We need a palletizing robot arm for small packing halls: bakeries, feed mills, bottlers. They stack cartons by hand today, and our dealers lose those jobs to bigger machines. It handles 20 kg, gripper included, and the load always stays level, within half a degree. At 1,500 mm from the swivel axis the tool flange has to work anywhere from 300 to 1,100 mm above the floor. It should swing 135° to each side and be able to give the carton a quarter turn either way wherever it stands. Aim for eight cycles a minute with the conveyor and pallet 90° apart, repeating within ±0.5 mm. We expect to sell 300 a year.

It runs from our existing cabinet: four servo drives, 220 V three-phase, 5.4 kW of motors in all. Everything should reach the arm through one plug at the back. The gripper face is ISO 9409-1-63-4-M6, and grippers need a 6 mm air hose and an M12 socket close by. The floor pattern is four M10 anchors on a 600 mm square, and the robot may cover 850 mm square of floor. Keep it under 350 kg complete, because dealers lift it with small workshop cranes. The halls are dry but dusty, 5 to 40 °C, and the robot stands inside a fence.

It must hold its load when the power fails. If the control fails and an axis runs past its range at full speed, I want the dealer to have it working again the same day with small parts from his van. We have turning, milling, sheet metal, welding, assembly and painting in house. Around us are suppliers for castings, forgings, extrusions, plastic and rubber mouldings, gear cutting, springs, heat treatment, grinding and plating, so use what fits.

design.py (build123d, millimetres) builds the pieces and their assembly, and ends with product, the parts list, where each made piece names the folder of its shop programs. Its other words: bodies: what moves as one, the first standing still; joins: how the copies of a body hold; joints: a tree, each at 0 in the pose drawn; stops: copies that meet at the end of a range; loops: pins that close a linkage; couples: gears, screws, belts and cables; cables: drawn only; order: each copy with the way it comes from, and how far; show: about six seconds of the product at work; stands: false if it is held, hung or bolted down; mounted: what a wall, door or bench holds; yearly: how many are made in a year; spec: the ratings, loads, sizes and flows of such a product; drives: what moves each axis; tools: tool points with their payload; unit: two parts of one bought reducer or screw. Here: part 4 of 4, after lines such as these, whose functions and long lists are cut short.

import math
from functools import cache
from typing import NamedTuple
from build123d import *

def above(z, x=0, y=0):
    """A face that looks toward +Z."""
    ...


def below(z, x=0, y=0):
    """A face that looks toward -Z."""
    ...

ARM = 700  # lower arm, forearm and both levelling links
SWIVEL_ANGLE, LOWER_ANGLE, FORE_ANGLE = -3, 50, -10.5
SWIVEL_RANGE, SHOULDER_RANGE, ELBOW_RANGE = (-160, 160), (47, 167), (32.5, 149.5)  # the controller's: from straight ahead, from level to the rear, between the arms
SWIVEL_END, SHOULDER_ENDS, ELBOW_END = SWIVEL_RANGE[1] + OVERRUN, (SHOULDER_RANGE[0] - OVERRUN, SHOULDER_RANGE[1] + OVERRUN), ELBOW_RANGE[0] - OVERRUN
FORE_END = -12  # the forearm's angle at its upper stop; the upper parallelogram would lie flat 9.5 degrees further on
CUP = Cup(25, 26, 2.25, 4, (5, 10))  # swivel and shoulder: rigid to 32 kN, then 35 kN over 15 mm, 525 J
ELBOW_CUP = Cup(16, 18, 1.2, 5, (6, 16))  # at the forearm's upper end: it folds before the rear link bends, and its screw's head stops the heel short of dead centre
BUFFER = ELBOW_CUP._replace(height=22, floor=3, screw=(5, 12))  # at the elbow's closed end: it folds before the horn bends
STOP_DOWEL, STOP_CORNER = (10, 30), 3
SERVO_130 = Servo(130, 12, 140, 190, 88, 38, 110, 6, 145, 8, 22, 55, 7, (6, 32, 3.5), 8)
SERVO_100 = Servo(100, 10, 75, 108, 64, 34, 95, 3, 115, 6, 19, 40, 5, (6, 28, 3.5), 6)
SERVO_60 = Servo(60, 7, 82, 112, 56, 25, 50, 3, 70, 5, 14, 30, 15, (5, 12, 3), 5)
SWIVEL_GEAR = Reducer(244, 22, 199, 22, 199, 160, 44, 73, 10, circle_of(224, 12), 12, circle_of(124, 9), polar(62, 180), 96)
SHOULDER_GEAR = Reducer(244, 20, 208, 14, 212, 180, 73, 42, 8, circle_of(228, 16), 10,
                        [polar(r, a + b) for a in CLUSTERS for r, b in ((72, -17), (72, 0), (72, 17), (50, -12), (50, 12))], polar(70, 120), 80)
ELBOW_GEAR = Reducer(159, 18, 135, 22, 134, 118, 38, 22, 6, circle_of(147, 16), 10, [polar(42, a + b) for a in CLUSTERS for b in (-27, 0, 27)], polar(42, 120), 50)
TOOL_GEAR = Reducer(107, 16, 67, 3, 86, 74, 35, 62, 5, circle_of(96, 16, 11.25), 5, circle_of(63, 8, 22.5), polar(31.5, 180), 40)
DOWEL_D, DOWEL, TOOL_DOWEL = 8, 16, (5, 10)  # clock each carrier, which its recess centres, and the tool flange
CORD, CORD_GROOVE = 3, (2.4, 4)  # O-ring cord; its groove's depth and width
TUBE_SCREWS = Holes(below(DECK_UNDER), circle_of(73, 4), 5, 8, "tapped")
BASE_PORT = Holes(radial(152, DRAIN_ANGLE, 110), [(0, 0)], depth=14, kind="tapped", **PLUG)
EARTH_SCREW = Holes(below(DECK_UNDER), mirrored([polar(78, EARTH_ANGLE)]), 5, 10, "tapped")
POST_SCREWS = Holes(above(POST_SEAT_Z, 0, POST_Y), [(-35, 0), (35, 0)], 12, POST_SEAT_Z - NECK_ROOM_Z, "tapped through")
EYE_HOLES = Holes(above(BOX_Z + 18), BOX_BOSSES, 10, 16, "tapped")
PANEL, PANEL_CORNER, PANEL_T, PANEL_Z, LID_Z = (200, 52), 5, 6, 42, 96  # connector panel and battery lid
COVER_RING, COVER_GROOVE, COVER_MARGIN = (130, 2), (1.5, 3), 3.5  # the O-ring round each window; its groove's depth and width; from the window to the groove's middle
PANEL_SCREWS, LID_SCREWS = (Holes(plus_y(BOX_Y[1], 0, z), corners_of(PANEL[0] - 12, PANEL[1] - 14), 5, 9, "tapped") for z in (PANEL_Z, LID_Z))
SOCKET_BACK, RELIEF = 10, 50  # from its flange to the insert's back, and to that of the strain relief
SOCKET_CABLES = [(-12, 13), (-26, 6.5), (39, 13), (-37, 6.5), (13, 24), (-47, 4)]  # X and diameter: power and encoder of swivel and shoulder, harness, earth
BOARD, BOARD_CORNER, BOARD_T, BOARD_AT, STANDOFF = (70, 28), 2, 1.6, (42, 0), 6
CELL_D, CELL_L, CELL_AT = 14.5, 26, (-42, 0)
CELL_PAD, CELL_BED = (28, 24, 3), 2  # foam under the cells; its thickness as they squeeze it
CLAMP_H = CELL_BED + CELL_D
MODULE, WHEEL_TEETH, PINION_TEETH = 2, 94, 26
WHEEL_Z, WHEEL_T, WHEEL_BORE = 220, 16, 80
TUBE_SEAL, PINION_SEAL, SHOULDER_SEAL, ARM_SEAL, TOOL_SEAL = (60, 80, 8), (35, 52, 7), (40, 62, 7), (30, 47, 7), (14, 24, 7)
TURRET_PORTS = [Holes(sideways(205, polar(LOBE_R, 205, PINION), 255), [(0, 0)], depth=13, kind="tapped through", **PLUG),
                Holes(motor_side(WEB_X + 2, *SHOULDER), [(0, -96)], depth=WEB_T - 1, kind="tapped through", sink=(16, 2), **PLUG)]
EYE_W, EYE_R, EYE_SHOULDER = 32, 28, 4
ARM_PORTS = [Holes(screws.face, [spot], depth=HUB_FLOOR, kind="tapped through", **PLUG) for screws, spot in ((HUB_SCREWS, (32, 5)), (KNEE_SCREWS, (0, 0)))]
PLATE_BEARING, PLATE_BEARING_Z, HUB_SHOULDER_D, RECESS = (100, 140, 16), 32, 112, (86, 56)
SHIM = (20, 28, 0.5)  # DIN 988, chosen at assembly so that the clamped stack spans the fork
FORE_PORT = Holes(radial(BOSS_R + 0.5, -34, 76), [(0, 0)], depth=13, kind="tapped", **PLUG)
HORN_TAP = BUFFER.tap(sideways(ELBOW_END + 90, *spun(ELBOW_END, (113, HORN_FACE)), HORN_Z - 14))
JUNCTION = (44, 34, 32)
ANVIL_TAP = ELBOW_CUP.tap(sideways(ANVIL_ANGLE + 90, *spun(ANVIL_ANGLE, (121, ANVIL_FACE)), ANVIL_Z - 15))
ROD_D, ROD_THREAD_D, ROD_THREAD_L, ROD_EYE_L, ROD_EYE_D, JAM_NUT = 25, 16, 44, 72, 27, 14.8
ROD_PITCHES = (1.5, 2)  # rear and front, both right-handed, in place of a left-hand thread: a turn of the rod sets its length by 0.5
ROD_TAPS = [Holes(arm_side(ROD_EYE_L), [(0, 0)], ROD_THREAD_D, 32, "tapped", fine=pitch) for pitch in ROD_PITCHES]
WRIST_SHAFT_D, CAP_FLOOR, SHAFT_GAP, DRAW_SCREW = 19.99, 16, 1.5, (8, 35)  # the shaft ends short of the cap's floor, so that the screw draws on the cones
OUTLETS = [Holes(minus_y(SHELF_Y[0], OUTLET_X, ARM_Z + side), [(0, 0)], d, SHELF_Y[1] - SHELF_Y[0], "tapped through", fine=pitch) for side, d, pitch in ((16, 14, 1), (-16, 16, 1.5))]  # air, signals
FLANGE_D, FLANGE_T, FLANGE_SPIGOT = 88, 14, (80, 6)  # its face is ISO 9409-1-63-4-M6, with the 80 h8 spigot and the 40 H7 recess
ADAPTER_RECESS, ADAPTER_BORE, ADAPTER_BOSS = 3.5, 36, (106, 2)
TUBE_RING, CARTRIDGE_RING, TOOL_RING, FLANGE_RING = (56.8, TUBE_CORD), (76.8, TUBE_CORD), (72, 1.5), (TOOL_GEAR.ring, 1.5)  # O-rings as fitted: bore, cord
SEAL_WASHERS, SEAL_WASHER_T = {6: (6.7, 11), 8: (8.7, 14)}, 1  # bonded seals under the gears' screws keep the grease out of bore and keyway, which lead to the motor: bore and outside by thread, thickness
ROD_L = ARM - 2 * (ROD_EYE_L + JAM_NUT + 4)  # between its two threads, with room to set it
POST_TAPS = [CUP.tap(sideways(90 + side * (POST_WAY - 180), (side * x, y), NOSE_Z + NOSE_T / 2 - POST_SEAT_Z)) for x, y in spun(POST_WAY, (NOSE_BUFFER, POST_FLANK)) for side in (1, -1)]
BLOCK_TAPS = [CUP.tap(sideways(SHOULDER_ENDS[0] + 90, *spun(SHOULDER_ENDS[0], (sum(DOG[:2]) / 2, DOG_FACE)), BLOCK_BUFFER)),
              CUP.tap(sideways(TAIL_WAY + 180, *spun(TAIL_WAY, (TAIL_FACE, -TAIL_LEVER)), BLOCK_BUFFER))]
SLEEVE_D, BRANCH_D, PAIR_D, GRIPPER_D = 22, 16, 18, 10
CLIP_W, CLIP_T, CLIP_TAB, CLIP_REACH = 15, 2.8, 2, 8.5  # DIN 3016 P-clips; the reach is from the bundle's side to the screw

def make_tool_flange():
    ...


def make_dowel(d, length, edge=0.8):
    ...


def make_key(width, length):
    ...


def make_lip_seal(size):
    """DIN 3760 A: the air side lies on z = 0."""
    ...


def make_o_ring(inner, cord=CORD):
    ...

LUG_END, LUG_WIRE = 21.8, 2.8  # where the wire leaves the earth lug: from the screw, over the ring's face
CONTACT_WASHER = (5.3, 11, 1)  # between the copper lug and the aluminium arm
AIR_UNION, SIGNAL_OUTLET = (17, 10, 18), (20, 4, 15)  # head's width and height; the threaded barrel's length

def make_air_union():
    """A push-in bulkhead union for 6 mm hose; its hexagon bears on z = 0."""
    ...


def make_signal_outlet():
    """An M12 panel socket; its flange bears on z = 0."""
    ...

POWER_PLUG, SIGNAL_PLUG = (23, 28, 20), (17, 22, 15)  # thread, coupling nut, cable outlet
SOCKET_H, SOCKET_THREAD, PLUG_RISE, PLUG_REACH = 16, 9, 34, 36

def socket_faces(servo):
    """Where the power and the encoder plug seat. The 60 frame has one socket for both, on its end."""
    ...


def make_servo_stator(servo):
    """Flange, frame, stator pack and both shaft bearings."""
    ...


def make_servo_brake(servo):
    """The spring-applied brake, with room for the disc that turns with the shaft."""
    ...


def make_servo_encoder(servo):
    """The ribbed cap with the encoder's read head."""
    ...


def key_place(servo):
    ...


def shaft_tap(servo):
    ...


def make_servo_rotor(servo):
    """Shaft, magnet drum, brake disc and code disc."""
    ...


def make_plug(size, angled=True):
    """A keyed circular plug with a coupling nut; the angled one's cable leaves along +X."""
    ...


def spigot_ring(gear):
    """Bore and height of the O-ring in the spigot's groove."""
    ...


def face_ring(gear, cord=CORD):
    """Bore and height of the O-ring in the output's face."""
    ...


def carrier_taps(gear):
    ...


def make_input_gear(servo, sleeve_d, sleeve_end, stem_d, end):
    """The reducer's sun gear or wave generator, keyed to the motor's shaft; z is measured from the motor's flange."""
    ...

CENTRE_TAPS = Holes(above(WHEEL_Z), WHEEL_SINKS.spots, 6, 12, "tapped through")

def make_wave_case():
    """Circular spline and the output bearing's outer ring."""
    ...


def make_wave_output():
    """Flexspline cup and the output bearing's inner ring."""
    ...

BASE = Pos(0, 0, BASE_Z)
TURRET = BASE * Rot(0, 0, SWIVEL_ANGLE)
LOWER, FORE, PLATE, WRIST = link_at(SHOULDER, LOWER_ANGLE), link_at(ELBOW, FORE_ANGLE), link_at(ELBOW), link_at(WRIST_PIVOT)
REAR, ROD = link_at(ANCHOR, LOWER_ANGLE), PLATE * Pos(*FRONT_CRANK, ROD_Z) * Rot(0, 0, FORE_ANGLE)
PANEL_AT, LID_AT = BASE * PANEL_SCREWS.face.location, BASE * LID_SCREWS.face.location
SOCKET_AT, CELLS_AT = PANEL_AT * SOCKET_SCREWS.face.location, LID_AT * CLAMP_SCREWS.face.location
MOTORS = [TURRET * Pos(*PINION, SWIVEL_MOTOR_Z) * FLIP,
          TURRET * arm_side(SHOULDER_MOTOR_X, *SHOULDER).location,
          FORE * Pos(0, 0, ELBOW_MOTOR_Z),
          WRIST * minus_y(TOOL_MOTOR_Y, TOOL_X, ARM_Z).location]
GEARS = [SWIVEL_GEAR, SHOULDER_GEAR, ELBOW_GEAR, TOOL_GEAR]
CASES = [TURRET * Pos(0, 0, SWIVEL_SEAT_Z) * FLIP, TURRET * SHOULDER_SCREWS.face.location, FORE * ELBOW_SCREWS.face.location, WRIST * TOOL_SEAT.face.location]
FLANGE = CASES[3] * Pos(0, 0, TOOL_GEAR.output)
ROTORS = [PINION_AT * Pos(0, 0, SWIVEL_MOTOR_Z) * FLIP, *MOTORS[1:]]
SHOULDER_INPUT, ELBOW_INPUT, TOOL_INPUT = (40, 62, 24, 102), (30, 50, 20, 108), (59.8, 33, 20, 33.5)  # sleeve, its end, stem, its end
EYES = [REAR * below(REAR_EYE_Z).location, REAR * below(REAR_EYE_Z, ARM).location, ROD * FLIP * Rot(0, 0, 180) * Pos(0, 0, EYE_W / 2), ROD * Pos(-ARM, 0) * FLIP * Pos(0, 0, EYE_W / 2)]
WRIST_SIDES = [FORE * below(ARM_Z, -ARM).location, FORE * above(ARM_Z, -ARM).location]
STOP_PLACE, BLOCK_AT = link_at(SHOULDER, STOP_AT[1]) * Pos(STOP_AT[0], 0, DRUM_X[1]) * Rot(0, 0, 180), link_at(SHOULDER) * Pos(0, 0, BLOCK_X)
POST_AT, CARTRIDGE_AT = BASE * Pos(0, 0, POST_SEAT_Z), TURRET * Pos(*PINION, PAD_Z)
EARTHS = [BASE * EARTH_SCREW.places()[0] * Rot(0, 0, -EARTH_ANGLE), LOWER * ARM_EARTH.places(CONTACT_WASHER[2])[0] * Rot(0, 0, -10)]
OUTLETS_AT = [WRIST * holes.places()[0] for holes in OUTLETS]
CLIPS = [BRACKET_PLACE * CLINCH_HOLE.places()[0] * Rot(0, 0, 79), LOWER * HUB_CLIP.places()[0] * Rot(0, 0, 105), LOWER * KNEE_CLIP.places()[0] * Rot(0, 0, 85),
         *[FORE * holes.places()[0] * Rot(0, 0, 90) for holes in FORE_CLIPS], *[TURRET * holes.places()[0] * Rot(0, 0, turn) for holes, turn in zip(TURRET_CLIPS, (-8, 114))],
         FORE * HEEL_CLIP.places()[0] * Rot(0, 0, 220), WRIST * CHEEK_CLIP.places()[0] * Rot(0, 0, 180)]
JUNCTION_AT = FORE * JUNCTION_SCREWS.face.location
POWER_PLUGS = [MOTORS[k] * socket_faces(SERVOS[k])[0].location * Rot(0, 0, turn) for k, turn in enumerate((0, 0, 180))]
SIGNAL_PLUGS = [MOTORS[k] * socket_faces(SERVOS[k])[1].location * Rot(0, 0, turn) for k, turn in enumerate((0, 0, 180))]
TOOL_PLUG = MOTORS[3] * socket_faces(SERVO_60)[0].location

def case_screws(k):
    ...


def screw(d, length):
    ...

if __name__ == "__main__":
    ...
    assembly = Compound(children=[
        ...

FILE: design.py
        MOTORS[3] * Pos(0, 0, ADAPTER_RECESS + 1) * make_lip_seal(TOOL_SEAL),  # Tool seal-1

        MOTORS[3] * make_servo_stator(SERVO_60),  # Servo 60 stator-1
        MOTORS[3] * make_servo_brake(SERVO_60),  # Servo 60 brake-1
        MOTORS[3] * make_servo_encoder(SERVO_60),  # Servo 60 encoder-1
        ROTORS[3] * make_servo_rotor(SERVO_60),  # Servo 60 rotor-1
        ROTORS[3] * key_place(SERVO_60).location * make_key(*SERVO_60.key[:2]),  # Key 5x12-1
        TOOL_PLUG * make_plug(SIGNAL_PLUG, False),  # Tool motor plug-1
        CASES[3] * make_wave_case(),  # Tool reducer case-1
        CASES[3] * make_wave_output(),  # Tool reducer output-1
        ROTORS[3] * make_input_gear(SERVO_60, *TOOL_INPUT),  # Wave generator-1
        ROTORS[3] * Pos(0, 0, TOOL_INPUT[3]) * screw(5, 12),  # Wave generator screw-1
        CASES[3] * Pos(0, 0, 0.45) * make_o_ring(*TOOL_RING),  # Tool case O-ring-1
        *[place * screw(5, 45) for place in case_screws(3)],  # Tool case screw
        CASES[3] * Pos(0, 0, face_ring(TOOL_GEAR, FLANGE_RING[1])[1]) * make_o_ring(*FLANGE_RING),  # Tool face O-ring-1
        FLANGE * make_tool_flange(),  # Tool flange-1
        FLANGE * Pos(*TOOL_GEAR.dowel, -TOOL_DOWEL[1] / 2) * make_dowel(*TOOL_DOWEL, 0.5),  # Flange dowel-1
        OUTLETS_AT[0] * make_air_union(),  # Air union-1
        OUTLETS_AT[1] * make_signal_outlet(),  # Signal outlet-1
    ])


# ---- The product
# The pressure plates, and the bought screws, nuts and reducer cases that are listed as green, go in unpainted, and are sprayed with the assembled arm
GREEN, GREY, BLACK, HARNESS = "#8fe87a paint", "#d6d3cf paint", "#19191b paint", "#6f7276 plastic"
# The iron castings are EN-GJL-250 and EN-GJS-500-7, stress-relieved; the aluminium ones are A356-T6. The shop has no oven for castings, so the foundry treats them, outside the routes
IRON, DUCTILE, ALLOY, PLATE_STEEL, BAR_STEEL = "cast iron", "ductile iron", "aluminium A356", "mild steel S235", "steel C45"
PIN_STEEL, BAR_ALLOY = "alloy steel 42CrMo4", "aluminium 6061-T6"
SWIVEL_RATIO, SHOULDER_RATIO, ELBOW_RATIO, TOOL_RATIO = 36.75, 111, 126, 50


def made(material, finish, *names):
    return {name: {"folder": name.lower().replace(" ", "_"), "material": material, "finish": finish} for name in names}


def unit(name, finish, grams, material="steel", threads=()):
    return {"bought": name, "finish": finish, "material": material, "grams": grams, **({"threads": list(threads)} if threads else {})}


def thread(male, d, pitch, place, length):
    return {"male": male, "d": d, "pitch": pitch, "from": tuple(place.position), "to": tuple((place * Pos(0, 0, length)).position)}


def servo_pieces(servo, name, stator, brake, encoder, rotor):
    power = [thread(True, POWER_PLUG[0], 1, socket_faces(servo)[0].location, SOCKET_THREAD)] * (servo.frame > 60)
    signal = [thread(True, SIGNAL_PLUG[0], 1, socket_faces(servo)[-1].location, SOCKET_THREAD)]
    return {f"Servo {servo.frame} stator": unit(name, BLACK, stator, threads=power), f"Servo {servo.frame} brake": unit(name, BLACK, brake),
            f"Servo {servo.frame} encoder": unit(name, BLACK, encoder, "aluminium", signal), f"Servo {servo.frame} rotor": unit(name, "steel", rotor, threads=shaft_tap(servo).threads())}


def o_ring(inner, cord=CORD):
    return unit(f"O-ring {int(inner)} x {cord:g}, NBR 70", "black rubber", round(inner * cord ** 2 * 0.003, 1), "rubber NBR")


def lip_seal(size, grams, rubber="NBR"):
    return unit("rotary shaft seal {} x {} x {}, type A, {}".format(*size, rubber), "black rubber", grams, f"rubber {rubber}")


def p_clip(d):
    return unit(f"cushioned clamp DIN 3016-1, {d} x {CLIP_W}, steel with EPDM lining, M6", "black rubber", 16)


SWIVEL_UNIT = f"cycloidal reducer, 100C class, hollow, ratio {SWIVEL_RATIO}, 980 N m, with main bearings, output seal and centre gear"
SHOULDER_UNIT = f"cycloidal reducer, 110E class, ratio {SHOULDER_RATIO}, 1078 N m, with main bearings, output seal and input gear"
ELBOW_UNIT = f"cycloidal reducer, 42N class, ratio {ELBOW_RATIO}, 412 N m, with main bearings, output seal and input gear"
TOOL_UNIT = f"strain wave reducer, size 25, ratio {TOOL_RATIO}, 51 N m, with crossed roller bearing and output seal"
PLUG_THREADS = [[thread(False, size[0], 1, Location(), SOCKET_THREAD + 1)] for size in (POWER_PLUG, SIGNAL_PLUG)]
PIECES = {
    **made(PLATE_STEEL, GREY, "Floor plate", "Pedestal wall", "Top plate"),
    **made(IRON, GREEN, "Base", "Turret", "Pinion cartridge"),
    **made(DUCTILE, GREEN, "Elbow plate", "Rear link"),
    **made(ALLOY, GREEN, "Lower arm", "Forearm", "Wrist"),
    **made(PLATE_STEEL, GREEN, "Connector panel", "Battery lid", "Cable bracket"),
    **made(PLATE_STEEL, "zinc steel", "Clamp ring"),
    **made("structural steel S355", GREEN, "Hub pressure plate", "Knee pressure plate"),
    **made("acetal (POM)", "black plastic", "Tube bush"),
    **made("steel DC01", "zinc steel", "Cell clamp"),
    **made("FR4", "green plastic", "Battery board"),
    # The shop grinds no teeth: the gears are hobbed last, from bar of 30 HRC, and never quenched; a hardening shop nitrides them, outside the routes
    **made(PIN_STEEL, "steel", "Swivel wheel", "Swivel pinion"),
    **made(BAR_STEEL, "blackened steel", "Cable tube", "Swivel stop", "Stop post", "Shoulder stop", "Buffer block", "Pivot spacer", "Wrist spacer"),
    **made(BAR_STEEL, GREEN, "Tool flange", "Upper rod", "Rear rod eye", "Front rod eye", "Pivot cap"),
    **made(PIN_STEEL, GREEN, "Link pin", "Wrist cap", "Wrist shaft"),
    **made(BAR_ALLOY, "anodised aluminium", "Elbow adapter", "Tool adapter"),
    **made("aluminium 6063-T6", "aluminium", "Crush cup", "Elbow cup", "Buffer"),
    **servo_pieces(SERVO_130, "AC servo motor, 130 frame, 2 kW, 9.55 N m, 3000 rpm at most, 24 V brake of 12 N m, 17-bit absolute encoder", 5600, 2000, 400, 2500),
    **servo_pieces(SERVO_100, "AC servo motor, 100 frame, 1 kW, 3.18 N m, 5000 rpm at most, 24 V brake of 4.9 N m, 17-bit absolute encoder", 2300, 900, 250, 1050),
    **servo_pieces(SERVO_60, "AC servo motor, 60 frame, 400 W, 1.27 N m, 5000 rpm at most, 24 V brake of 1.3 N m, 17-bit absolute encoder", 850, 400, 120, 330),
    "Swivel reducer case": unit(SWIVEL_UNIT, "steel", 10500),
    "Swivel reducer carrier": unit(SWIVEL_UNIT, "steel", 9000, threads=carrier_taps(SWIVEL_GEAR).threads()),
    "Swivel centre gear": unit(SWIVEL_UNIT, "steel", 1500, threads=CENTRE_TAPS.threads()),
    "Shoulder reducer case": unit(SHOULDER_UNIT, GREEN, 6900),
    "Shoulder reducer carrier": unit(SHOULDER_UNIT, "steel", 10500, threads=carrier_taps(SHOULDER_GEAR).threads()),
    "Shoulder input gear": unit(SHOULDER_UNIT, "steel", 500),
    "Elbow reducer case": unit(ELBOW_UNIT, GREEN, 2400),
    "Elbow reducer carrier": unit(ELBOW_UNIT, "steel", 3900, threads=carrier_taps(ELBOW_GEAR).threads()),
    "Elbow input gear": unit(ELBOW_UNIT, "steel", 280),
    "Tool reducer case": unit(TOOL_UNIT, GREEN, 800),
    "Tool reducer output": unit(TOOL_UNIT, "steel", 450, threads=carrier_taps(TOOL_GEAR).threads()),
    "Wave generator": unit(TOOL_UNIT, "steel", 250),
    "Centre bearing outer": unit("ball bearing 6814, 70 x 90 x 10", "steel", 85),
    "Centre bearing inner": unit("ball bearing 6814, 70 x 90 x 10", "steel", 50),
    "Pinion bearing outer": unit("ball bearing 6908, 40 x 62 x 12", "steel", 70),
    "Pinion bearing inner": unit("ball bearing 6908, 40 x 62 x 12", "steel", 42),
    "Plate bearing outer": unit("crossed roller bearing RB 10016, 100 x 140 x 16, sealed", "steel", 530),
    "Plate bearing inner": unit("crossed roller bearing RB 10016, 100 x 140 x 16, sealed", "steel", 300),
    "Wrist bearing outer": unit("taper roller bearing 30204, 20 x 47 x 15.25", "steel", 40),
    "Wrist bearing inner": unit("taper roller bearing 30204, 20 x 47 x 15.25", "steel", 80),
    "Link bearing outer": {"bought": "BEARING 6203"},
    "Link bearing inner": {"bought": "BEARING 6203"},
    "Link circlip": unit("bore circlip DIN 472 40 x 1.75, groove 42.5 x 1.85", "blackened steel", 4.7, "spring steel") | {"flexible": True},
    "Wrist circlip": unit("bore circlip DIN 472 47 x 1.75, groove 49.5 x 1.85", "blackened steel", 6.5, "spring steel") | {"flexible": True},
    "Swivel seal": lip_seal(TUBE_SEAL, 26), "Shoulder seal": lip_seal(SHOULDER_SEAL, 18), "Forearm seal": lip_seal(ARM_SEAL, 11), "Tool seal": lip_seal(TOOL_SEAL, 4),
    "Pinion seal": lip_seal(PINION_SEAL, 13, "FKM"),
    **{f"{joint} case O-ring": o_ring(spigot_ring(gear)[0]) for joint, gear in zip(("Swivel", "Shoulder", "Elbow"), GEARS)},
    **{f"{joint} face O-ring": o_ring(face_ring(gear)[0]) for joint, gear in zip(("Swivel", "Shoulder", "Elbow"), GEARS)},
    "Cover O-ring": o_ring(*COVER_RING), "Tube O-ring": o_ring(*TUBE_RING), "Cartridge O-ring": o_ring(*CARTRIDGE_RING), "Tool case O-ring": o_ring(*TOOL_RING), "Tool face O-ring": o_ring(*FLANGE_RING),
    "Grease plug": unit("taper screw plug DIN906 M10x1, steel, hexagon socket 5", "blackened steel", 3.9, threads=[thread(True, 10, 1, Location(), -8) | {"taper": "1:16"}]),
    "Wrist shim": unit("shim ring {} x {} x {}, steel, DIN 988".format(*SHIM), "steel", 1.2),
    "Earth lug": unit("insulated ring cable lug DIN 46237, M5, 4 to 6 mm2", "yellow plastic", 1.6, "copper"),
    "Earth washer": unit("spring lock washer M5, DIN 127 B, 5.1 x 9.2 x 1.2", "zinc steel", 0.4, "spring steel"),
    "Contact washer": unit("copper-aluminium contact washer M5, {} x {} x {}".format(*CONTACT_WASHER), "copper", 0.3, "aluminium"),
    "Cell pad": unit("self-adhesive EPDM foam pad {} x {} x {}".format(*CELL_PAD), "black rubber", 0.3, "foam"),
    "Stop dowel": unit("hardened dowel pin {} m6 x {}, steel, ISO 8734".format(*STOP_DOWEL), "ground steel", 18.5, "hardened steel, 60 HRC"),
    "Air union": unit("push-in bulkhead union M14 x 1, 6 mm tube, 10 bar", "nickel", 22, "brass", [thread(True, OUTLETS[0].d, OUTLETS[0].pitch, Location(), -AIR_UNION[2])]),
    "Signal outlet": unit("screw-in sensor socket M12, A-coded, 8 poles, M16 x 1.5 body, 30 V, 2 A", "nickel", 18, "brass", [thread(True, OUTLETS[1].d, OUTLETS[1].pitch, Location(), -SIGNAL_OUTLET[2])]),
    "Key 6x32": unit("parallel key DIN6885 A 6 x 6 x 32, steel C45", "steel", 8.7),
    "Key 6x28": unit("parallel key DIN6885 A 6 x 6 x 28, steel C45", "steel", 7.5),
    "Key 5x12": unit("parallel key DIN6885 A 5 x 5 x 12, steel C45", "steel", 2.1),
    "Pinion washer": unit("shaft end washer 8.4 x 32 x 4, steel", "blackened steel", 23),
    **{f"Seal washer M{d}": unit("bonded seal M{}, {} x {} x {}, steel ring with nitrile lip".format(d, *SEAL_WASHERS[d], SEAL_WASHER_T), "zinc steel", grams) for d, grams in ((6, 0.34), (8, 0.55))},
    "Base socket": unit("heavy-duty bulkhead socket size 24B with flange gasket and two levers, hinged frame with earth contact for five contact modules and a pneumatic one, split strain relief, 400 V 40 A", "#8d9196 paint", 420, "aluminium"),
    "Power plug": unit("angled circular plug M23, keyed, 6 poles, 400 V 28 A", "black plastic", 95, "zinc", PLUG_THREADS[0]),
    "Encoder plug": unit("angled circular plug M17, keyed, 9 poles, shielded", "black plastic", 55, "zinc", PLUG_THREADS[1]),
    "Tool motor plug": unit("hybrid circular plug M17, keyed, power 9 A, brake and encoder", HARNESS, 35, "zinc", PLUG_THREADS[1]),
    "Harness junction": unit("moulded harness Y piece, one way in and five out", HARNESS, 55, "PA6"),
    "Harness clip": p_clip(SLEEVE_D), "Branch clip": p_clip(BRANCH_D), "Motor cable clip": p_clip(PAIR_D), "Wrist clip": p_clip(GRIPPER_D),
    "Encoder cell": unit("primary lithium cell ER14250 3.6 V 1.2 Ah, with leads and plug", "white plastic", 10),
    "Standoff": unit("male-female hexagon standoff M3 x 6 + 6, brass", "brass", 1.4, "brass", [thread(True, 3, 0.5, Location(), -6), thread(False, 3, 0.5, Pos(0, 0, STANDOFF), -5)]),
    "Anchor": {"bought": "ROD M10x45"}, "Anchor washer": {"bought": "ISO7089 M10"}, "Anchor nut": {"bought": "ISO4032 M10"},
    "Foot bolt": {"bought": "ISO4017 M14x45", "finish": "blackened steel"}, "Foot nut": {"bought": "ISO4032 M14", "finish": "blackened steel"},
    "Foot dowel": {"bought": "ISO2338 12x20"}, "Carrier dowel": {"bought": f"ISO2338 {DOWEL_D}x{DOWEL}"}, "Flange dowel": {"bought": "ISO2338 {}x{}".format(*TOOL_DOWEL)},
    "Rear jam nut": {"bought": "ISO4032 M16x1.5", "finish": GREEN}, "Front jam nut": {"bought": "ISO4032 M16", "finish": GREEN},
    "Clinch nut": {"bought": "CLINCH M6"}, "Earth screw": {"bought": "ISO4762 M5x10", "finish": "zinc steel"},
    "Pin nut": {"bought": "ISO4035 M16x1.5", "finish": GREEN},  # thin, as it only clamps: the link's force lies across the pin
    "Wrist shaft screw": {"bought": "ISO10642 M{}x{}".format(*DRAW_SCREW), "finish": GREEN},
    "Countersunk screw": {"bought": "ISO10642 M4x12", "finish": GREEN}, "Wheel screw": {"bought": "ISO10642 M6x25", "finish": "blackened steel"},
    **{name: {"bought": f"ISO4762 {size}", "finish": "blackened steel"} for name, size in {
        "Screw M3x5": "M3x5", "Socket screw": "M4x10", "Screw M5x12": "M5x12", "Wave generator screw": "M5x12", "Screw M5x16": "M5x16", "Tube screw": "M5x12",
        "Clip screw": "M6x10", "Bracket screw": "M6x12", "Motor screw M6": "M6x20", "Shoulder stop screw": "M6x35", "Elbow gear screw": "M6x80", "Buffer screw": "M{}x{}".format(*BUFFER.screw),
        "Motor screw M8": "M8x25", "Cartridge screw": "M8x40", "Crush cup screw": "M{}x{}".format(*CUP.screw), "Elbow cup screw": "M{}x{}".format(*ELBOW_CUP.screw), "Pinion screw": "M8x50", "Shoulder gear screw": "M8x60",
        "Swivel stop screw": "M10x25", "Swivel case screw": "M10x40", "Swivel carrier screw": "M12x35", "Post screw": "M12x35", "Block screw": "M12x60"}.items()},
    **{name: {"bought": f"ISO4762 {size}", "finish": GREEN} for name, size in {
        "Tool case screw": "M5x45", "Elbow case screw": "M6x30", "Shoulder case screw": "M8x35", "Arm screw": "M10x40"}.items()},
}
for name, holes in {"Base": [TUBE_SCREWS, POST_SCREWS, EYE_HOLES, PANEL_SCREWS, LID_SCREWS, EARTH_SCREW, BASE_PORT], "Turret": TURRET_PORTS, "Lower arm": ARM_PORTS,
                    "Forearm": [FORE_PORT], "Wrist": OUTLETS, "Rear rod eye": ROD_TAPS[:1], "Front rod eye": ROD_TAPS[1:]}.items():
    PIECES[name]["threads"] = [tapped for each in holes for tapped in each.threads()]
PIECES["Upper rod"]["threads"] = [thread(True, ROD_THREAD_D, pitch, face.offset(ROD_L / 2 + 3).location, ROD_THREAD_L - 3) for face, pitch in zip((above(0), below(0)), ROD_PITCHES)]


def copies(name, first=1, last=0):
    """copies("Anchor", 4) are its first four, copies("Anchor", 3, 4) the third and the fourth."""
    return [f"{name}-{k}" for k in (range(first, last + 1) if last else range(1, first + 1))]


def one(*names, k=1):
    return [f"{name}-{k}" for name in names]


def motor(frame, k=1):
    return one(f"Servo {frame} stator", f"Servo {frame} brake", f"Servo {frame} encoder", k=k)


def pivot(k):
    """What is clamped on the k-th link pin."""
    return one("Link pin", "Pin nut", "Pivot spacer", "Pivot cap", k=k) + copies("Link bearing inner", 2 * k - 1, 2 * k)


BODIES = {
    "base": one("Floor plate"),
    "turret": one("Turret", "Swivel reducer case", "Swivel case O-ring", "Centre bearing outer", "Swivel seal", "Swivel stop", "Cable bracket", "Clinch nut", "Harness clip", "Clip screw",
                  "Pinion cartridge", "Cartridge O-ring", "Pinion seal", "Pinion bearing outer", "Shoulder reducer case", "Shoulder seal", "Shoulder case O-ring", "Shoulder stop", "Buffer block")
    + motor(130) + motor(130, 2) + pivot(1) + copies("Swivel case screw", 12) + copies("Swivel stop screw", 2) + copies("Cartridge screw", 4) + copies("Motor screw M8", 4) + copies("Power plug", 2)
    + copies("Encoder plug", 2) + copies("Grease plug", 2) + copies("Bracket screw", 2) + copies("Shoulder case screw", 16) + copies("Shoulder stop screw", 2)
    + copies("Stop dowel", 4) + copies("Block screw", 3) + copies("Crush cup", 3, 4) + copies("Crush cup screw", 3, 4) + copies("Motor cable clip", 2) + copies("Clip screw", 6, 7),
    "centre gear": one("Swivel centre gear", "Swivel wheel", "Centre bearing inner") + copies("Wheel screw", 6),
    "swivel rotor": one("Servo 130 rotor", "Key 6x32", "Swivel pinion", "Pinion washer", "Seal washer M8", "Pinion screw", "Pinion bearing inner"),
    "shoulder rotor": one("Servo 130 rotor", "Key 6x32", "Seal washer M8", k=2) + one("Shoulder input gear", "Shoulder gear screw"),
    "lower arm": one("Lower arm", "Shoulder reducer carrier", "Shoulder face O-ring", "Elbow reducer carrier", "Elbow face O-ring", "Contact washer") + one("Earth lug", "Earth washer", "Earth screw", k=2)
    + copies("Harness clip", 2, 3) + copies("Clip screw", 2, 3) + copies("Hub pressure plate", 3) + copies("Knee pressure plate", 3) + copies("Arm screw", 24) + copies("Carrier dowel", 2, 3) + copies("Grease plug", 3, 4),
    "forearm": one("Forearm", "Elbow reducer case", "Elbow case O-ring", "Plate bearing inner", "Elbow adapter", "Harness junction") + motor(100) + one("Power plug", "Encoder plug", k=3)
    + copies("Elbow case screw", 16) + copies("Forearm seal", 3) + copies("Screw M5x16", 6) + copies("Motor screw M6", 4) + copies("Screw M5x12", 5, 6)
    + copies("Branch clip", 2) + copies("Clip screw", 4, 5) + copies("Wrist circlip", 2) + copies("Wrist bearing outer", 2) + one("Grease plug", k=5) + one("Buffer", "Buffer screw") + one("Harness clip", k=4) + one("Clip screw", k=8),
    "elbow rotor": one("Servo 100 rotor", "Key 6x28", "Elbow input gear", "Seal washer M6", "Elbow gear screw"),
    "elbow plate": one("Elbow plate", "Plate bearing outer", "Clamp ring", "Elbow cup", "Elbow cup screw") + copies("Countersunk screw", 8) + pivot(2) + pivot(3),
    "rear link": one("Rear link") + copies("Link bearing outer", 4) + copies("Link circlip", 2),
    "upper link": one("Upper rod", "Rear rod eye", "Front rod eye", "Rear jam nut", "Front jam nut") + copies("Link bearing outer", 5, 8) + copies("Link circlip", 3, 4),
    "wrist": one("Wrist", "Wrist shaft", "Tool adapter", "Tool seal", "Tool motor plug", "Tool reducer case", "Tool case O-ring", "Air union", "Signal outlet") + motor(60) + pivot(4)
    + one("Wrist cap", "Wrist shim", "Wrist spacer", "Wrist shaft screw", "Wrist clip") + one("Clip screw", k=9) + copies("Wrist bearing inner", 2) + copies("Countersunk screw", 9, 20) + copies("Tool case screw", 16) + copies("Screw M5x16", 15, 18),
    "tool rotor": one("Servo 60 rotor", "Key 5x12", "Wave generator", "Wave generator screw"),
    "flange": one("Tool reducer output", "Tool face O-ring", "Tool flange", "Flange dowel") + copies("Screw M5x16", 7, 14),
}


def at(frame, x=0, y=0, z=0):
    return tuple((frame * Pos(x, y, z)).position)


def way(frame, x=0, y=0, z=0):
    return tuple((Vector(at(frame, x, y, z)) - frame.position).normalized())


UP, DOWN, ARMWARD, MOTORWARD = (0, 0, 1), (0, 0, -1), way(TURRET, 1), way(TURRET, -1)
REARWARD, FORWARD, OUTWARD, INWARD = way(TURRET, 0, 1), way(TURRET, 0, -1), (0, 1, 0), (0, -1, 0)


def hinge(name, on_body, moves, frame, axis, **more):
    return {"name": name, "type": "hinge", "on": on_body, "moves": moves, "at": at(frame), "axis": axis, **more}


# The ranges are the controller's. Crush cups lie just beyond both ends of the swivel's and the shoulder's, and a smaller one, the buffer, beyond the elbow's closed end.
# The elbow opens until the forearm's heel meets the elbow plate's cup, 9.5 degrees short of the upper parallelogram's dead centre; so it has its whole range only with the arm leaning out.
# The controller keeps the forearm between 11 degrees above level and 108 below
# The four pivots of the two parallelograms have no range here: they only swing, as far as the loops take them
JOINTS = [
    hinge("swivel", "base", "turret", CASES[0], UP, range=[end - SWIVEL_ANGLE for end in SWIVEL_RANGE]),
    hinge("shoulder", "turret", "lower arm", CASES[1], ARMWARD, range=[end - LOWER_ANGLE for end in SHOULDER_RANGE]),
    hinge("elbow", "lower arm", "forearm", CASES[2], ARMWARD, range=[LOWER_ANGLE - FORE_ANGLE - end for end in ELBOW_RANGE[::-1]], after={"shoulder": 90}),
    hinge("wrist pivot", "forearm", "wrist", WRIST_SIDES[0], ARMWARD),
    hinge("tool", "wrist", "flange", FLANGE, UP, range=[-360, 360]),
    hinge("plate pivot", "forearm", "elbow plate", PLATE * Pos(0, 0, PLATE_BEARING_Z + PLATE_BEARING[2] / 2), ARMWARD),
    hinge("rear link pivot", "turret", "rear link", EYES[0] * Pos(0, 0, -EYE_W / 2), ARMWARD),
    hinge("upper link pivot", "elbow plate", "upper link", ROD, ARMWARD),
    hinge("centre gear", "turret", "centre gear", TURRET * Pos(0, 0, WHEEL_Z), UP),
    hinge("swivel rotor", "turret", "swivel rotor", MOTORS[0], UP),
    hinge("shoulder rotor", "turret", "shoulder rotor", MOTORS[1], ARMWARD),
    hinge("elbow rotor", "forearm", "elbow rotor", MOTORS[2], ARMWARD),
    hinge("tool rotor", "wrist", "tool rotor", MOTORS[3], UP),
]


def along(body, frame, *stations):
    """Points of a cable on one body, each (x, y, z) with the way that the cable runs there."""
    return [[body, at(frame, *point), way(frame, *heading)] for point, heading in stations]


def into(body, plug):
    return along(body, plug, ((PLUG_REACH, 0, PLUG_RISE), (-1, 0, 0)))


def through(body, clip, d, heading, aside=(0, 0)):
    """Through a clip of that size, so far from its middle."""
    return along(body, clip, ((aside[0] - CLIP_REACH - d / 2, 0, aside[1] + d / 2 + CLIP_T), (0, heading, 0)))


def from_socket(k):
    """From the back of the base's socket through its strain relief."""
    return along("base", SOCKET_AT, *[((SOCKET_CABLES[k][0], 0, -depth), (0, 0, -1)) for depth in (SOCKET_BACK, RELIEF)])


def up_the_tube(k):
    """Through the swivel's hollow. The cables are torsion grade, for 360 degrees a metre, and lie free for 0.5 m between the socket and their clips."""
    return from_socket(k) + along("base", BASE, *IN_BASE[k]) + along("turret", TURRET, *ON_TURRET[k])


def to_the_wrist(k):
    """From the junction along the forearm's top, as one of the three lines in its clips."""
    across, up = BRANCH_SPOTS[k]
    return (along("forearm", JUNCTION_AT, ((-JUNCTION[0] / 2, across - 19, up + 17), (-1, 0, 0)))
            + [station for clip in CLIPS[3:5] for station in through("forearm", clip, BRANCH_D, 1, BRANCH_SPOTS[k])] + along("wrist", WRIST, *AT_WRIST[k]))


def lead(*stations):
    """A red and a black core, drawn as one"""
    return {"d": 2.5, "finish": "red plastic", "through": along("base", LID_AT, *stations)}


# The cables' free points, each with the way that the cable runs there
IN_BASE = [[((-16, 103, 38), (0, -1, 0)), ((-8, 15, 91), (0, -0.1, 1))],
           [((-30, 100, 42), (0, -1, 0)), ((-20, 3, 90), (0, 0, 1))],
           [((32, 58, 17), (-0.25, -1, 0)), ((1, -16, 94), (-0.05, -0.05, 1))],
           [((-38, 80, 35), (0, -1, 0)), ((-16, -11, 90), (0, 0, 1))],
           [((11, 86, 17), (0, -1, 0)), ((9, 6, 94), (0, -0.05, 1))]]
ON_TURRET = [[((-11, 14, 267), (-0.1, -0.05, 1)), ((7, 75, 328), (0.05, 1, 0.15))],
             [((-20, 3, 264), (0, 0, 1)), ((-7, 92, 332), (0.15, 1, 0.4))],
             [((-2, -16.5, 263), (0, 0.05, 1)), ((-42, -29, 305), (-1, -0.3, 0))],
             [((-16, -13, 266), (0, 0, 1)), ((-42, -17, 311), (-1, -0.3, 0.25))],
             [((6.5, 2, 245), (0, 0.12, 1)), ((56, 46, 317), (1, 0.65, 0.25))]]
TO_PLUGS = [[((-32, 148, 429), (-1, 0.95, -0.15))], [((-20, 153, 487), (-0.5, 0.25, 1))], [], [((-161, -55, 325), (-1, -0.75, 0.25))]]
LOOP = [((235, -32, 183), (-0.2, -1, -0.6)), ((212, -133, 175), (-0.25, -1, 0.45))]  # 700 lie free between the clips of turret and hub; it hangs 10 clear of the base's eye bolt bosses
INTO_HUB, UP_THE_ARM, OUT_OF_KNEE = [((-139, -81, 198), (1, 0.45, 0))], [((190, 19, 194), (1, 0, 0.25)), ((330, 19, 212), (1, 0, 0))], [((720, -13, 225), (1, -0.4, 0.05)), ((789, -43, 213), (1, -0.4, -0.45))]
TO_EARTH, BEHIND_ELBOW, OVER_ELBOW = [((122, -10, 183), (0, -1, -0.45)), ((98, -30, 160), (-1, -0.15, -0.85))], [((121, 96, 163), (0.25, 0.45, -1))], [((30, 117, 38), (-1, -0.05, 0))]  # 370 lie free between the clips of knee and heel, in a loop as wide as the harness needs
AT_WRIST = [[((-145, 145, 78), (-1, -0.15, -0.1))], [((-10, 62, 72), (-1, 0, 0))], [((-10, 62, 66), (-1, 0, 0))]]
BRANCH_SPOTS, PAIR_SPOTS, GRIPPER_SPOTS = [(0, 3), (-2.8, -5), (2.8, -4.6)], [(0, -3.3), (0, 6.5)], [(0, 2.5), (0, -3)]  # where each cable lies in its clip
# Rails, all from the cabinet through the base's socket:
#   four servo drives, 3 x 220 V: swivel and shoulder 10 A (30 A peak) on 2.5 mm2, elbow 6 A (18 A) on 1.5 mm2, tool 2.8 A (8.4 A) on 0.75 mm2, each with an earth core;
#   24 V 3 A from the cabinet's supply, switched by a relay for each of the four brakes, on two cores of each motor's power cable;
#   5 V 0.2 A from each drive to its encoder, on the shielded encoder cable; 3.6 V 0.2 mA from the two cells and the battery board keeps the encoders' turn counts;
#   for the gripper, 24 V 2 A and six signals on 8 x 0.25 mm2, and air at 6 bar in a 6 mm hose through the socket's pneumatic module; both end between the wrist's cheeks.
# The first four cables are the swivel's and the shoulder's. The harness is a braid round six lines, which pack into 22: the elbow's power (11) and encoder (6.5),
#   the tool's hybrid cable (11), the gripper's hose (6) and signals (5), which part at the junction, and the lower arm's earth lead (4), which leaves it in the hub.
# The cabinet holds the breaker, the residual-current device and the 24 V fuse. The socket's earth contact has 4 mm2 leads to the base and the lower arm; each motor's earth core bonds the link that carries it.
# The robot works inside a fence. The cabinet's safety relay takes its gate and the stop buttons on cabinet and pendant: it cuts the drives and the brakes' 24 V. The arm has no other sensor, and no fan.
CABLES = [
    *[{"d": SOCKET_CABLES[k][1], "finish": finish, "through": up_the_tube(k) + through("turret", CLIPS[5 + k // 2], PAIR_D, heading, PAIR_SPOTS[k % 2]) + along("turret", TURRET, *TO_PLUGS[k]) + into("turret", plug)}
      for k, (finish, heading, plug) in enumerate((("black rubber", -1, POWER_PLUGS[0]), ("black rubber", -1, SIGNAL_PLUGS[0]), ("black rubber", 1, POWER_PLUGS[1]), ("white rubber", 1, SIGNAL_PLUGS[1])))],
    {"d": SOCKET_CABLES[4][1], "finish": HARNESS, "through": up_the_tube(4) + through("turret", CLIPS[0], SLEEVE_D, -1) + along("turret", TURRET, *LOOP)
     + along("lower arm", LOWER, *INTO_HUB) + through("lower arm", CLIPS[1], SLEEVE_D, -1) + along("lower arm", LOWER, *UP_THE_ARM) + through("lower arm", CLIPS[2], SLEEVE_D, -1)
     + along("lower arm", LOWER, *OUT_OF_KNEE) + along("forearm", FORE, *BEHIND_ELBOW) + through("forearm", CLIPS[7], SLEEVE_D, -1) + along("forearm", FORE, *OVER_ELBOW)
     + along("forearm", JUNCTION_AT, ((JUNCTION[0] / 2, -19, 17), (-1, 0, 0)))},
    {"d": 11, "finish": HARNESS, "through": along("forearm", JUNCTION_AT, ((-12, -38, 17), (0, -1, 0)))
     + along("forearm", FORE, ((-198, 32, 156), (-0.3, -1, 0)), ((-213, -16, 104), (0, 0, -1)), ((-213, -18, 30), (0, -0.1, -1)), ((-160, -85, -34), (1, -0.7, -0.2))) + into("forearm", POWER_PLUGS[2])},
    {"d": 6.5, "finish": "white rubber", "through": along("forearm", JUNCTION_AT, ((0, -38, 17), (0, -1, 0)))
     + along("forearm", FORE, ((-186, 32, 154), (-0.3, -1, 0)), ((-201, -14, 104), (0, 0, -1)), ((-201, -16, 30), (0, -0.1, -1)), ((-150, -80, -50), (1, -0.6, -0.7))) + into("forearm", SIGNAL_PLUGS[2])},
    {"d": 11, "finish": HARNESS, "through": to_the_wrist(0) + along("wrist", TOOL_PLUG, ((0, 0, PLUG_RISE - 8), (0, 0, -1)))},
    *[{"d": d, "finish": HARNESS, "through": to_the_wrist(k + 1) + through("wrist", CLIPS[8], GRIPPER_D, 1, GRIPPER_SPOTS[k]) + along("wrist", OUTLETS_AT[k], ((0, 0, -outlet[2]), (0, 0, 1)))}
      for k, (d, outlet) in enumerate(((6, AIR_UNION), (5, SIGNAL_OUTLET)))],
    *[lead(((CELL_AT[0] + x, CELL_AT[1] + CELL_L / 2, 3 - CLAMP_H), (0, 1, -0.7)), ((-4, 25 + x / 4, -34 + x / 3), (1, -0.2, 0)), ((BOARD_AT[0] - 14 - x, BOARD_AT[1], -STANDOFF - BOARD_T), (0, 0, 1))) for x in (-7, 7)],
    lead(((BOARD_AT[0] + 16, BOARD_AT[1], -STANDOFF - BOARD_T), (0, 0, -1)), ((62, 26, -70), (0, 1, 0)), ((51, LID_Z - PANEL_Z - 10, PANEL_T - SOCKET_BACK), (0, 0, 1))),
    {"d": SOCKET_CABLES[5][1], "finish": "green plastic", "through": from_socket(5) + along("base", EARTHS[0], ((LUG_END, 0, LUG_WIRE), (-1, 0, 0)))},
    {"d": SOCKET_CABLES[5][1], "finish": "green plastic", "through": through("lower arm", CLIPS[1], SLEEVE_D, -1, (0, 9)) + along("lower arm", LOWER, *TO_EARTH) + along("lower arm", EARTHS[1], ((LUG_END, 0, LUG_WIRE), (-1, 0, 0)))},
]


def put(names, heading=UP, travel=0):
    return {"put": names, "from": heading, "travel": travel or 120}


def group(name, steps, heading, travel):
    """Built aside, then fitted as one."""
    return [{"group": name, "steps": steps}, put([f"@{name}"], heading, travel)]


def bearing(name, k, heading):
    return put(one(f"{name} outer", f"{name} inner", k=k), heading)


def cup(name, k, frame, tap):
    return [put(one(part, k=k), way(frame * tap.face.location, 0, 0, 1), 35) for part in (name, f"{name} screw")]


def crush_cups(first, frame, taps):
    return [step for k, tap in enumerate(taps, first) for step in cup("Crush cup", k, frame, tap)]


def eye(k, heading):
    return [bearing("Link bearing", n, heading) for n in ((2 * k - 1, 2 * k) if k != 2 else (4, 3))] + [put(one("Link circlip", k=k), heading)]


def servo(frame, k, key, place, fittings, heading):
    """A motor with its key, and what is fixed on its shaft."""
    return [{"put": motor(frame, k) + one(f"Servo {frame} rotor", k=k)}, put(one(key, k=k), way(place, 1)), *[put([copy], heading, 150) for copy in fittings]]


# Screws and nuts go in with medium threadlocker, which the joins leave out, the grease plugs with thread sealant, and the base's sole and the pinion's washer on flange sealant
ORDER = [
    # Pedestal
    {"put": one("Floor plate")}, *[put([wall], UP, 300) for wall in copies("Pedestal wall", 4)], put(one("Top plate")),
    put(copies("Anchor", 4)), put(copies("Anchor washer", 4)), put(copies("Anchor nut", 4)), put(copies("Foot dowel", 2)),
    # Swivel
    *group("swivel", [
        {"put": one("Base")}, put(one("Grease plug", k=6), tuple(BASE_PORT.face.z_dir), 40), *[put(one(name), DOWN, 150) for name in ("Earth lug", "Earth washer", "Earth screw")],
        put(one("Stop post")), put(copies("Post screw", 2)), *crush_cups(1, POST_AT, POST_TAPS),
        *group("turret", [
            {"put": one("Turret")}, put(one("Swivel seal"), DOWN, 150),
            *group("swivel reducer", [
                {"put": one("Swivel reducer case", "Swivel reducer carrier", "Swivel centre gear")}, put(one("Swivel wheel")), put(copies("Wheel screw", 6)), bearing("Centre bearing", 1, UP),
                put(one("Swivel case O-ring")), put(one("Swivel face O-ring"), DOWN), put(one("Carrier dowel"), DOWN)], DOWN, 150),
            put(copies("Swivel case screw", 12), DOWN)], UP, 60),
        put(copies("Swivel carrier screw", 9), DOWN, 150),
        *group("tube", [{"put": one("Cable tube")}, put(one("Tube O-ring"), UP, 180), put(one("Tube bush")), put(one("Tube bush", k=2), DOWN)], DOWN, 280),
        put(copies("Tube screw", 4), DOWN, 150)], UP, 60),
    put(copies("Foot bolt", 4)), put(copies("Foot nut", 4), DOWN, 40),
    put(copies("Stop dowel", 2), FORWARD), put(one("Swivel stop"), FORWARD), put(copies("Swivel stop screw", 2), FORWARD),

    *group("swivel motor", [
        *servo(130, 1, "Key 6x32", ROTORS[0], [], DOWN),
        *group("cartridge", [
            {"put": one("Pinion cartridge")}, put(one("Pinion seal"), DOWN), put(one("Cartridge O-ring"), DOWN),
            *group("pinion", [{"put": one("Swivel pinion")}, bearing("Pinion bearing", 1, UP)], DOWN, 100)], DOWN, 100),
        put(one("Pinion washer"), DOWN), put(one("Seal washer M8"), DOWN), put(one("Pinion screw"), DOWN)], UP, 350),
    put(copies("Cartridge screw", 4), UP, 250),
    put(one("Grease plug"), way(TURRET * TURRET_PORTS[0].face.location, 0, 0, 1), 40), put(one("Grease plug", k=2), MOTORWARD, 200),
    # Shoulder
    put(one("Shoulder seal"), MOTORWARD, 250),
    *group("shoulder reducer", [{"put": one("Shoulder reducer case", "Shoulder reducer carrier")}, put(one("Shoulder case O-ring"), MOTORWARD),
                                put(one("Shoulder face O-ring"), ARMWARD), put(one("Carrier dowel", k=2), ARMWARD)], ARMWARD, 150),
    put(copies("Shoulder case screw", 16), ARMWARD),
    *group("shoulder motor", servo(130, 2, "Key 6x32", ROTORS[1], ["Shoulder input gear-1", "Seal washer M8-2", "Shoulder gear screw-1"], ARMWARD), MOTORWARD, 320), put(copies("Motor screw M8", 4), MOTORWARD, 280),
    put(one("Shoulder stop"), ARMWARD), put(copies("Shoulder stop screw", 2), ARMWARD),
    put(copies("Stop dowel", 3, 4), ARMWARD), *group("buffer block", [{"put": one("Buffer block")}, *crush_cups(3, BLOCK_AT, BLOCK_TAPS)], ARMWARD, 120), put(copies("Block screw", 3), ARMWARD),
    *group("bracket", [{"put": one("Cable bracket")}, put(one("Clinch nut"), REARWARD, 30)], ARMWARD, 120), put(copies("Bracket screw", 2), ARMWARD),
    put(one("Lower arm"), ARMWARD), put(copies("Hub pressure plate", 3), ARMWARD, 160), put(copies("Arm screw", 15), ARMWARD, 160), put(one("Grease plug", k=3), ARMWARD, 160),
    # Elbow
    *group("forearm", [
        {"put": one("Forearm")}, put(one("Forearm seal"), MOTORWARD), put(one("Grease plug", k=5), way(FORE * FORE_PORT.face.location, 0, 0, 1), 40), *cup("Buffer", 1, FORE, HORN_TAP),
        put(one("Wrist circlip"), MOTORWARD), bearing("Wrist bearing", 1, MOTORWARD), put(one("Forearm seal", k=2), MOTORWARD), put(one("Wrist spacer"), ARMWARD),
        put(one("Wrist circlip", k=2), ARMWARD), bearing("Wrist bearing", 2, ARMWARD), put(one("Forearm seal", k=3), ARMWARD),
        *group("elbow plate", [{"put": one("Elbow plate")}, bearing("Plate bearing", 1, ARMWARD), put(one("Clamp ring"), ARMWARD), put(copies("Countersunk screw", 8), ARMWARD),
                               put(one("Link pin", k=3), ARMWARD), *cup("Elbow cup", 1, PLATE, ANVIL_TAP)], MOTORWARD, 80),
        put(one("Elbow adapter"), MOTORWARD), put(copies("Screw M5x16", 6), MOTORWARD),
        *group("elbow reducer", [{"put": one("Elbow reducer case", "Elbow reducer carrier")}, put(one("Elbow case O-ring"), MOTORWARD),
                                 put(one("Elbow face O-ring"), ARMWARD), put(one("Carrier dowel", k=3), ARMWARD)], ARMWARD, 80),
        put(copies("Elbow case screw", 16), ARMWARD),
        *group("elbow motor", servo(100, 1, "Key 6x28", ROTORS[2], one("Elbow input gear", "Seal washer M6", "Elbow gear screw"), ARMWARD), MOTORWARD, 180), put(copies("Motor screw M6", 4), MOTORWARD, 180)], MOTORWARD, 150),
    put(copies("Knee pressure plate", 3), ARMWARD, 160), put(copies("Arm screw", 16, 24), ARMWARD, 160), put(one("Grease plug", k=4), ARMWARD, 160),
    # Rear link
    *group("rear link", [{"put": one("Rear link")}, *eye(1, MOTORWARD), *eye(2, MOTORWARD), put(one("Pivot spacer"), ARMWARD), put(one("Pivot spacer", k=2), MOTORWARD)], REARWARD, 300),
    put(one("Link pin"), ARMWARD, 75), put(one("Pivot cap"), MOTORWARD, 30), put(one("Pin nut"), MOTORWARD, 20),
    put(one("Pivot cap", k=2), ARMWARD), put(one("Link pin", k=2), ARMWARD), put(one("Pin nut", k=2), MOTORWARD),
    # Wrist and upper link
    *group("wrist", [
        {"put": one("Wrist")}, put(one("Link pin", k=4), ARMWARD, 150), put(one("Air union", "Signal outlet"), DOWN),
        *group("tool drive", [
            {"put": one("Tool adapter")}, put(one("Tool seal")), put(motor(60) + one("Servo 60 rotor")), put(copies("Screw M5x16", 15, 18), UP, 160),
            {"put": one("Key 5x12"), "path": [tuple(8 * Vector(way(ROTORS[3], 1))), (0, 0, -40)]}, put(one("Wave generator"), DOWN), put(one("Wave generator screw"), DOWN)], DOWN, 200),
        *group("tool reducer", [{"put": one("Tool reducer case", "Tool reducer output")}, put(one("Flange dowel"), DOWN), put(one("Tool case O-ring"))], DOWN, 60),
        put(copies("Tool case screw", 16), DOWN), put(one("Tool face O-ring"), DOWN), put(one("Tool flange"), DOWN), put(copies("Screw M5x16", 7, 14), DOWN)], FORWARD, 150),
    put(one("Wrist shaft"), MOTORWARD, 150), put(copies("Countersunk screw", 9, 14), MOTORWARD), *[put(one(name), ARMWARD) for name in ("Wrist shim", "Wrist cap", "Wrist shaft screw")],
    put(copies("Countersunk screw", 15, 20), ARMWARD), put(copies("Pivot spacer", 3, 4), MOTORWARD),
    *group("upper link", [
        {"put": one("Upper rod")}, *[put(one(f"{end} {name}"), way(ROD, side)) for end, side in (("Rear", 1), ("Front", -1)) for name in ("jam nut", "rod eye")], *eye(3, MOTORWARD), *eye(4, MOTORWARD)], MOTORWARD, 120),
    put(copies("Pivot cap", 3, 4), MOTORWARD), put(copies("Pin nut", 3, 4), MOTORWARD),
    # Harness, connector panel and battery lid. The looms come made up and tested; their contact modules, 15 x 34, are drawn down through arm, window and tube one by one, and clipped into the socket's frame
    put(one("Contact washer"), ARMWARD, 160), *[put(one(name, k=2), ARMWARD, 160) for name in ("Earth lug", "Earth washer", "Earth screw")],
    put(one("Harness clip"), FORWARD, 30), put(one("Clip screw"), FORWARD, 30), put(copies("Harness clip", 2, 3), ARMWARD), put(copies("Clip screw", 2, 3), ARMWARD),
    put(one("Harness junction") + copies("Branch clip", 2) + one("Harness clip", k=4), way(FORE, 0, 1)), put(copies("Screw M5x12", 5, 6) + copies("Clip screw", 4, 5) + one("Clip screw", k=8), way(FORE, 0, 1)),
    put(one("Wrist clip"), UP, 60), put(one("Clip screw", k=9), ARMWARD),
    put(one("Motor cable clip"), REARWARD), put(one("Clip screw", k=6), REARWARD), put(one("Motor cable clip", k=2), UP, 30), put(one("Clip screw", k=7), UP, 30),
    *[put(one("Power plug", "Encoder plug", k=k + 1), way(POWER_PLUGS[k], 0, 0, 1), 12) for k in range(3)], put(one("Tool motor plug")),
    put(copies("Cover O-ring", 2), OUTWARD), put(one("Connector panel"), OUTWARD), put(copies("Screw M5x12", 4), OUTWARD), put(one("Base socket"), OUTWARD), put(copies("Socket screw", 4), OUTWARD),
    *group("battery lid", [
        {"put": one("Battery lid")}, put(copies("Standoff", 4), INWARD), put(one("Battery board"), INWARD), put(one("Cell pad"), INWARD),
        *[put([cell], INWARD) for cell in copies("Encoder cell", 2)], put(one("Cell clamp"), INWARD), put(copies("Screw M3x5", 6), INWARD)], OUTWARD, 80),
    put(copies("Screw M5x12", 7, 10), OUTWARD),
]
WALLS = copies("Pedestal wall", 4)

product = {
    "name": "Four-axis palletizing robot, 20 kg",
    "yearly": 300,
    "pieces": PIECES,
    "bodies": BODIES,
    "joins": [*[[wall, other, "weld"] for k, wall in enumerate(WALLS) for other in ("Floor plate-1", "Top plate-1", WALLS[k - 1])],  # MAG fillet welds
              *[[dowel, "Top plate-1", "press"] for dowel in copies("Foot dowel", 2)],
              *[[part, "Turret-1", "press"] for part in one("Swivel seal", "Shoulder seal") + copies("Stop dowel", 4)],
              *[[bush, "Cable tube-1", "press"] for bush in copies("Tube bush", 2)],
              ["Pinion seal-1", "Pinion cartridge-1", "press"], ["Pinion bearing inner-1", "Swivel pinion-1", "press"], ["Flange dowel-1", "Tool reducer output-1", "press"],
              *[[seal, "Forearm-1", "press"] for seal in copies("Forearm seal", 3) + copies("Wrist bearing outer", 2)],
              *[[dowel, seat, "press"] for dowel, seat in zip(copies("Carrier dowel", 3), one("Swivel reducer carrier", "Shoulder reducer carrier", "Elbow reducer carrier"))],
              ["Clinch nut-1", "Cable bracket-1", "press"], ["Cell pad-1", "Battery lid-1", "glue"],
              ["Tool seal-1", "Tool adapter-1", "press"], ["Centre bearing inner-1", "Swivel centre gear-1", "press"]],
    "joints": JOINTS,
    "stops": [*[{"joint": "swivel", "at": side * SWIVEL_END - SWIVEL_ANGLE, "between": ["Swivel stop-1", f"Crush cup-{k}"]} for k, side in ((1, 1), (2, -1))],
              *[{"joint": "shoulder", "at": end - LOWER_ANGLE, "between": ["Lower arm-1", f"Crush cup-{k}"]} for k, end in zip((3, 4), SHOULDER_ENDS)],
              {"joint": "elbow", "at": LOWER_ANGLE - FORE_ANGLE - ELBOW_END, "between": ["Lower arm-1", "Buffer-1"]},
              {"joint": "plate pivot", "at": FORE_ANGLE - FORE_END, "between": ["Forearm-1", "Elbow cup-1"]}],
    "loops": [{"between": ["rear link", "elbow plate"], "at": at(EYES[1], 0, 0, -EYE_W / 2), "axis": ARMWARD},
              {"between": ["upper link", "wrist"], "at": at(ROD, -ARM), "axis": ARMWARD}],
    "couples": [
        {"follows": "centre gear", "drive": "swivel", "ratio": -SWIVEL_RATIO, "between": ["Swivel centre gear-1", "Swivel reducer carrier-1"], "unit": True},
        {"follows": "swivel rotor", "drive": "centre gear", "ratio": -WHEEL_TEETH / PINION_TEETH, "between": ["Swivel pinion-1", "Swivel wheel-1"]},
        {"follows": "shoulder rotor", "drive": "shoulder", "ratio": SHOULDER_RATIO, "between": ["Shoulder input gear-1", "Shoulder reducer carrier-1"], "unit": True},
        {"follows": "elbow rotor", "drive": "elbow", "ratio": -ELBOW_RATIO, "between": ["Elbow input gear-1", "Elbow reducer carrier-1"], "unit": True},
        {"follows": "tool rotor", "drive": "tool", "ratio": -TOOL_RATIO, "between": ["Wave generator-1", "Tool reducer output-1"], "unit": True}],
    "drives": [  # motor torque x ratio x 0.8 (0.7 for the strain wave), held to the reducer's ratings
        {"joint": "swivel", "by": ["Servo 130 stator-1", "Servo 130 rotor-1"], "rated": 980, "peak": 2450, "speed": 135, "brake": True},
        {"joint": "shoulder", "by": ["Servo 130 stator-2", "Servo 130 rotor-2"], "rated": 845, "peak": 2540, "speed": 130, "brake": True},
        {"joint": "elbow", "by": ["Servo 100 stator-1", "Servo 100 rotor-1"], "rated": 320, "peak": 960, "speed": 175, "brake": True},
        {"joint": "tool", "by": ["Servo 60 stator-1", "Servo 60 rotor-1"], "rated": 44, "peak": 127, "speed": 300, "brake": True}],
    "tools": [{"on": "Tool flange-1", "at": at(FLANGE, 0, 0, FLANGE_T), "payload_kg": 20}],
    "cables": CABLES,
    "order": ORDER,
    "show": [
        {"move": {"swivel": -50, "shoulder": 50, "elbow": -20}, "seconds": 1.1},
        {"move": {"shoulder": 75, "elbow": -15}, "seconds": 0.6},
        {"move": {"shoulder": 40, "elbow": -20}, "seconds": 0.7},
        {"move": {"swivel": 110, "tool": 180}, "seconds": 1.8},
        {"move": {"shoulder": 95, "elbow": -50}, "seconds": 0.9},
        {"move": {"swivel": 0, "shoulder": 0, "elbow": 0, "tool": 0}, "seconds": 1.4}],
    "stands": False,
    "mounted": one("Floor plate") + copies("Anchor", 4),
    "spec": {"grams": 275000,
             "volts": 220, "watts": 5400, "mates": [["Tool flange-1", "PCD 63"]]},
}
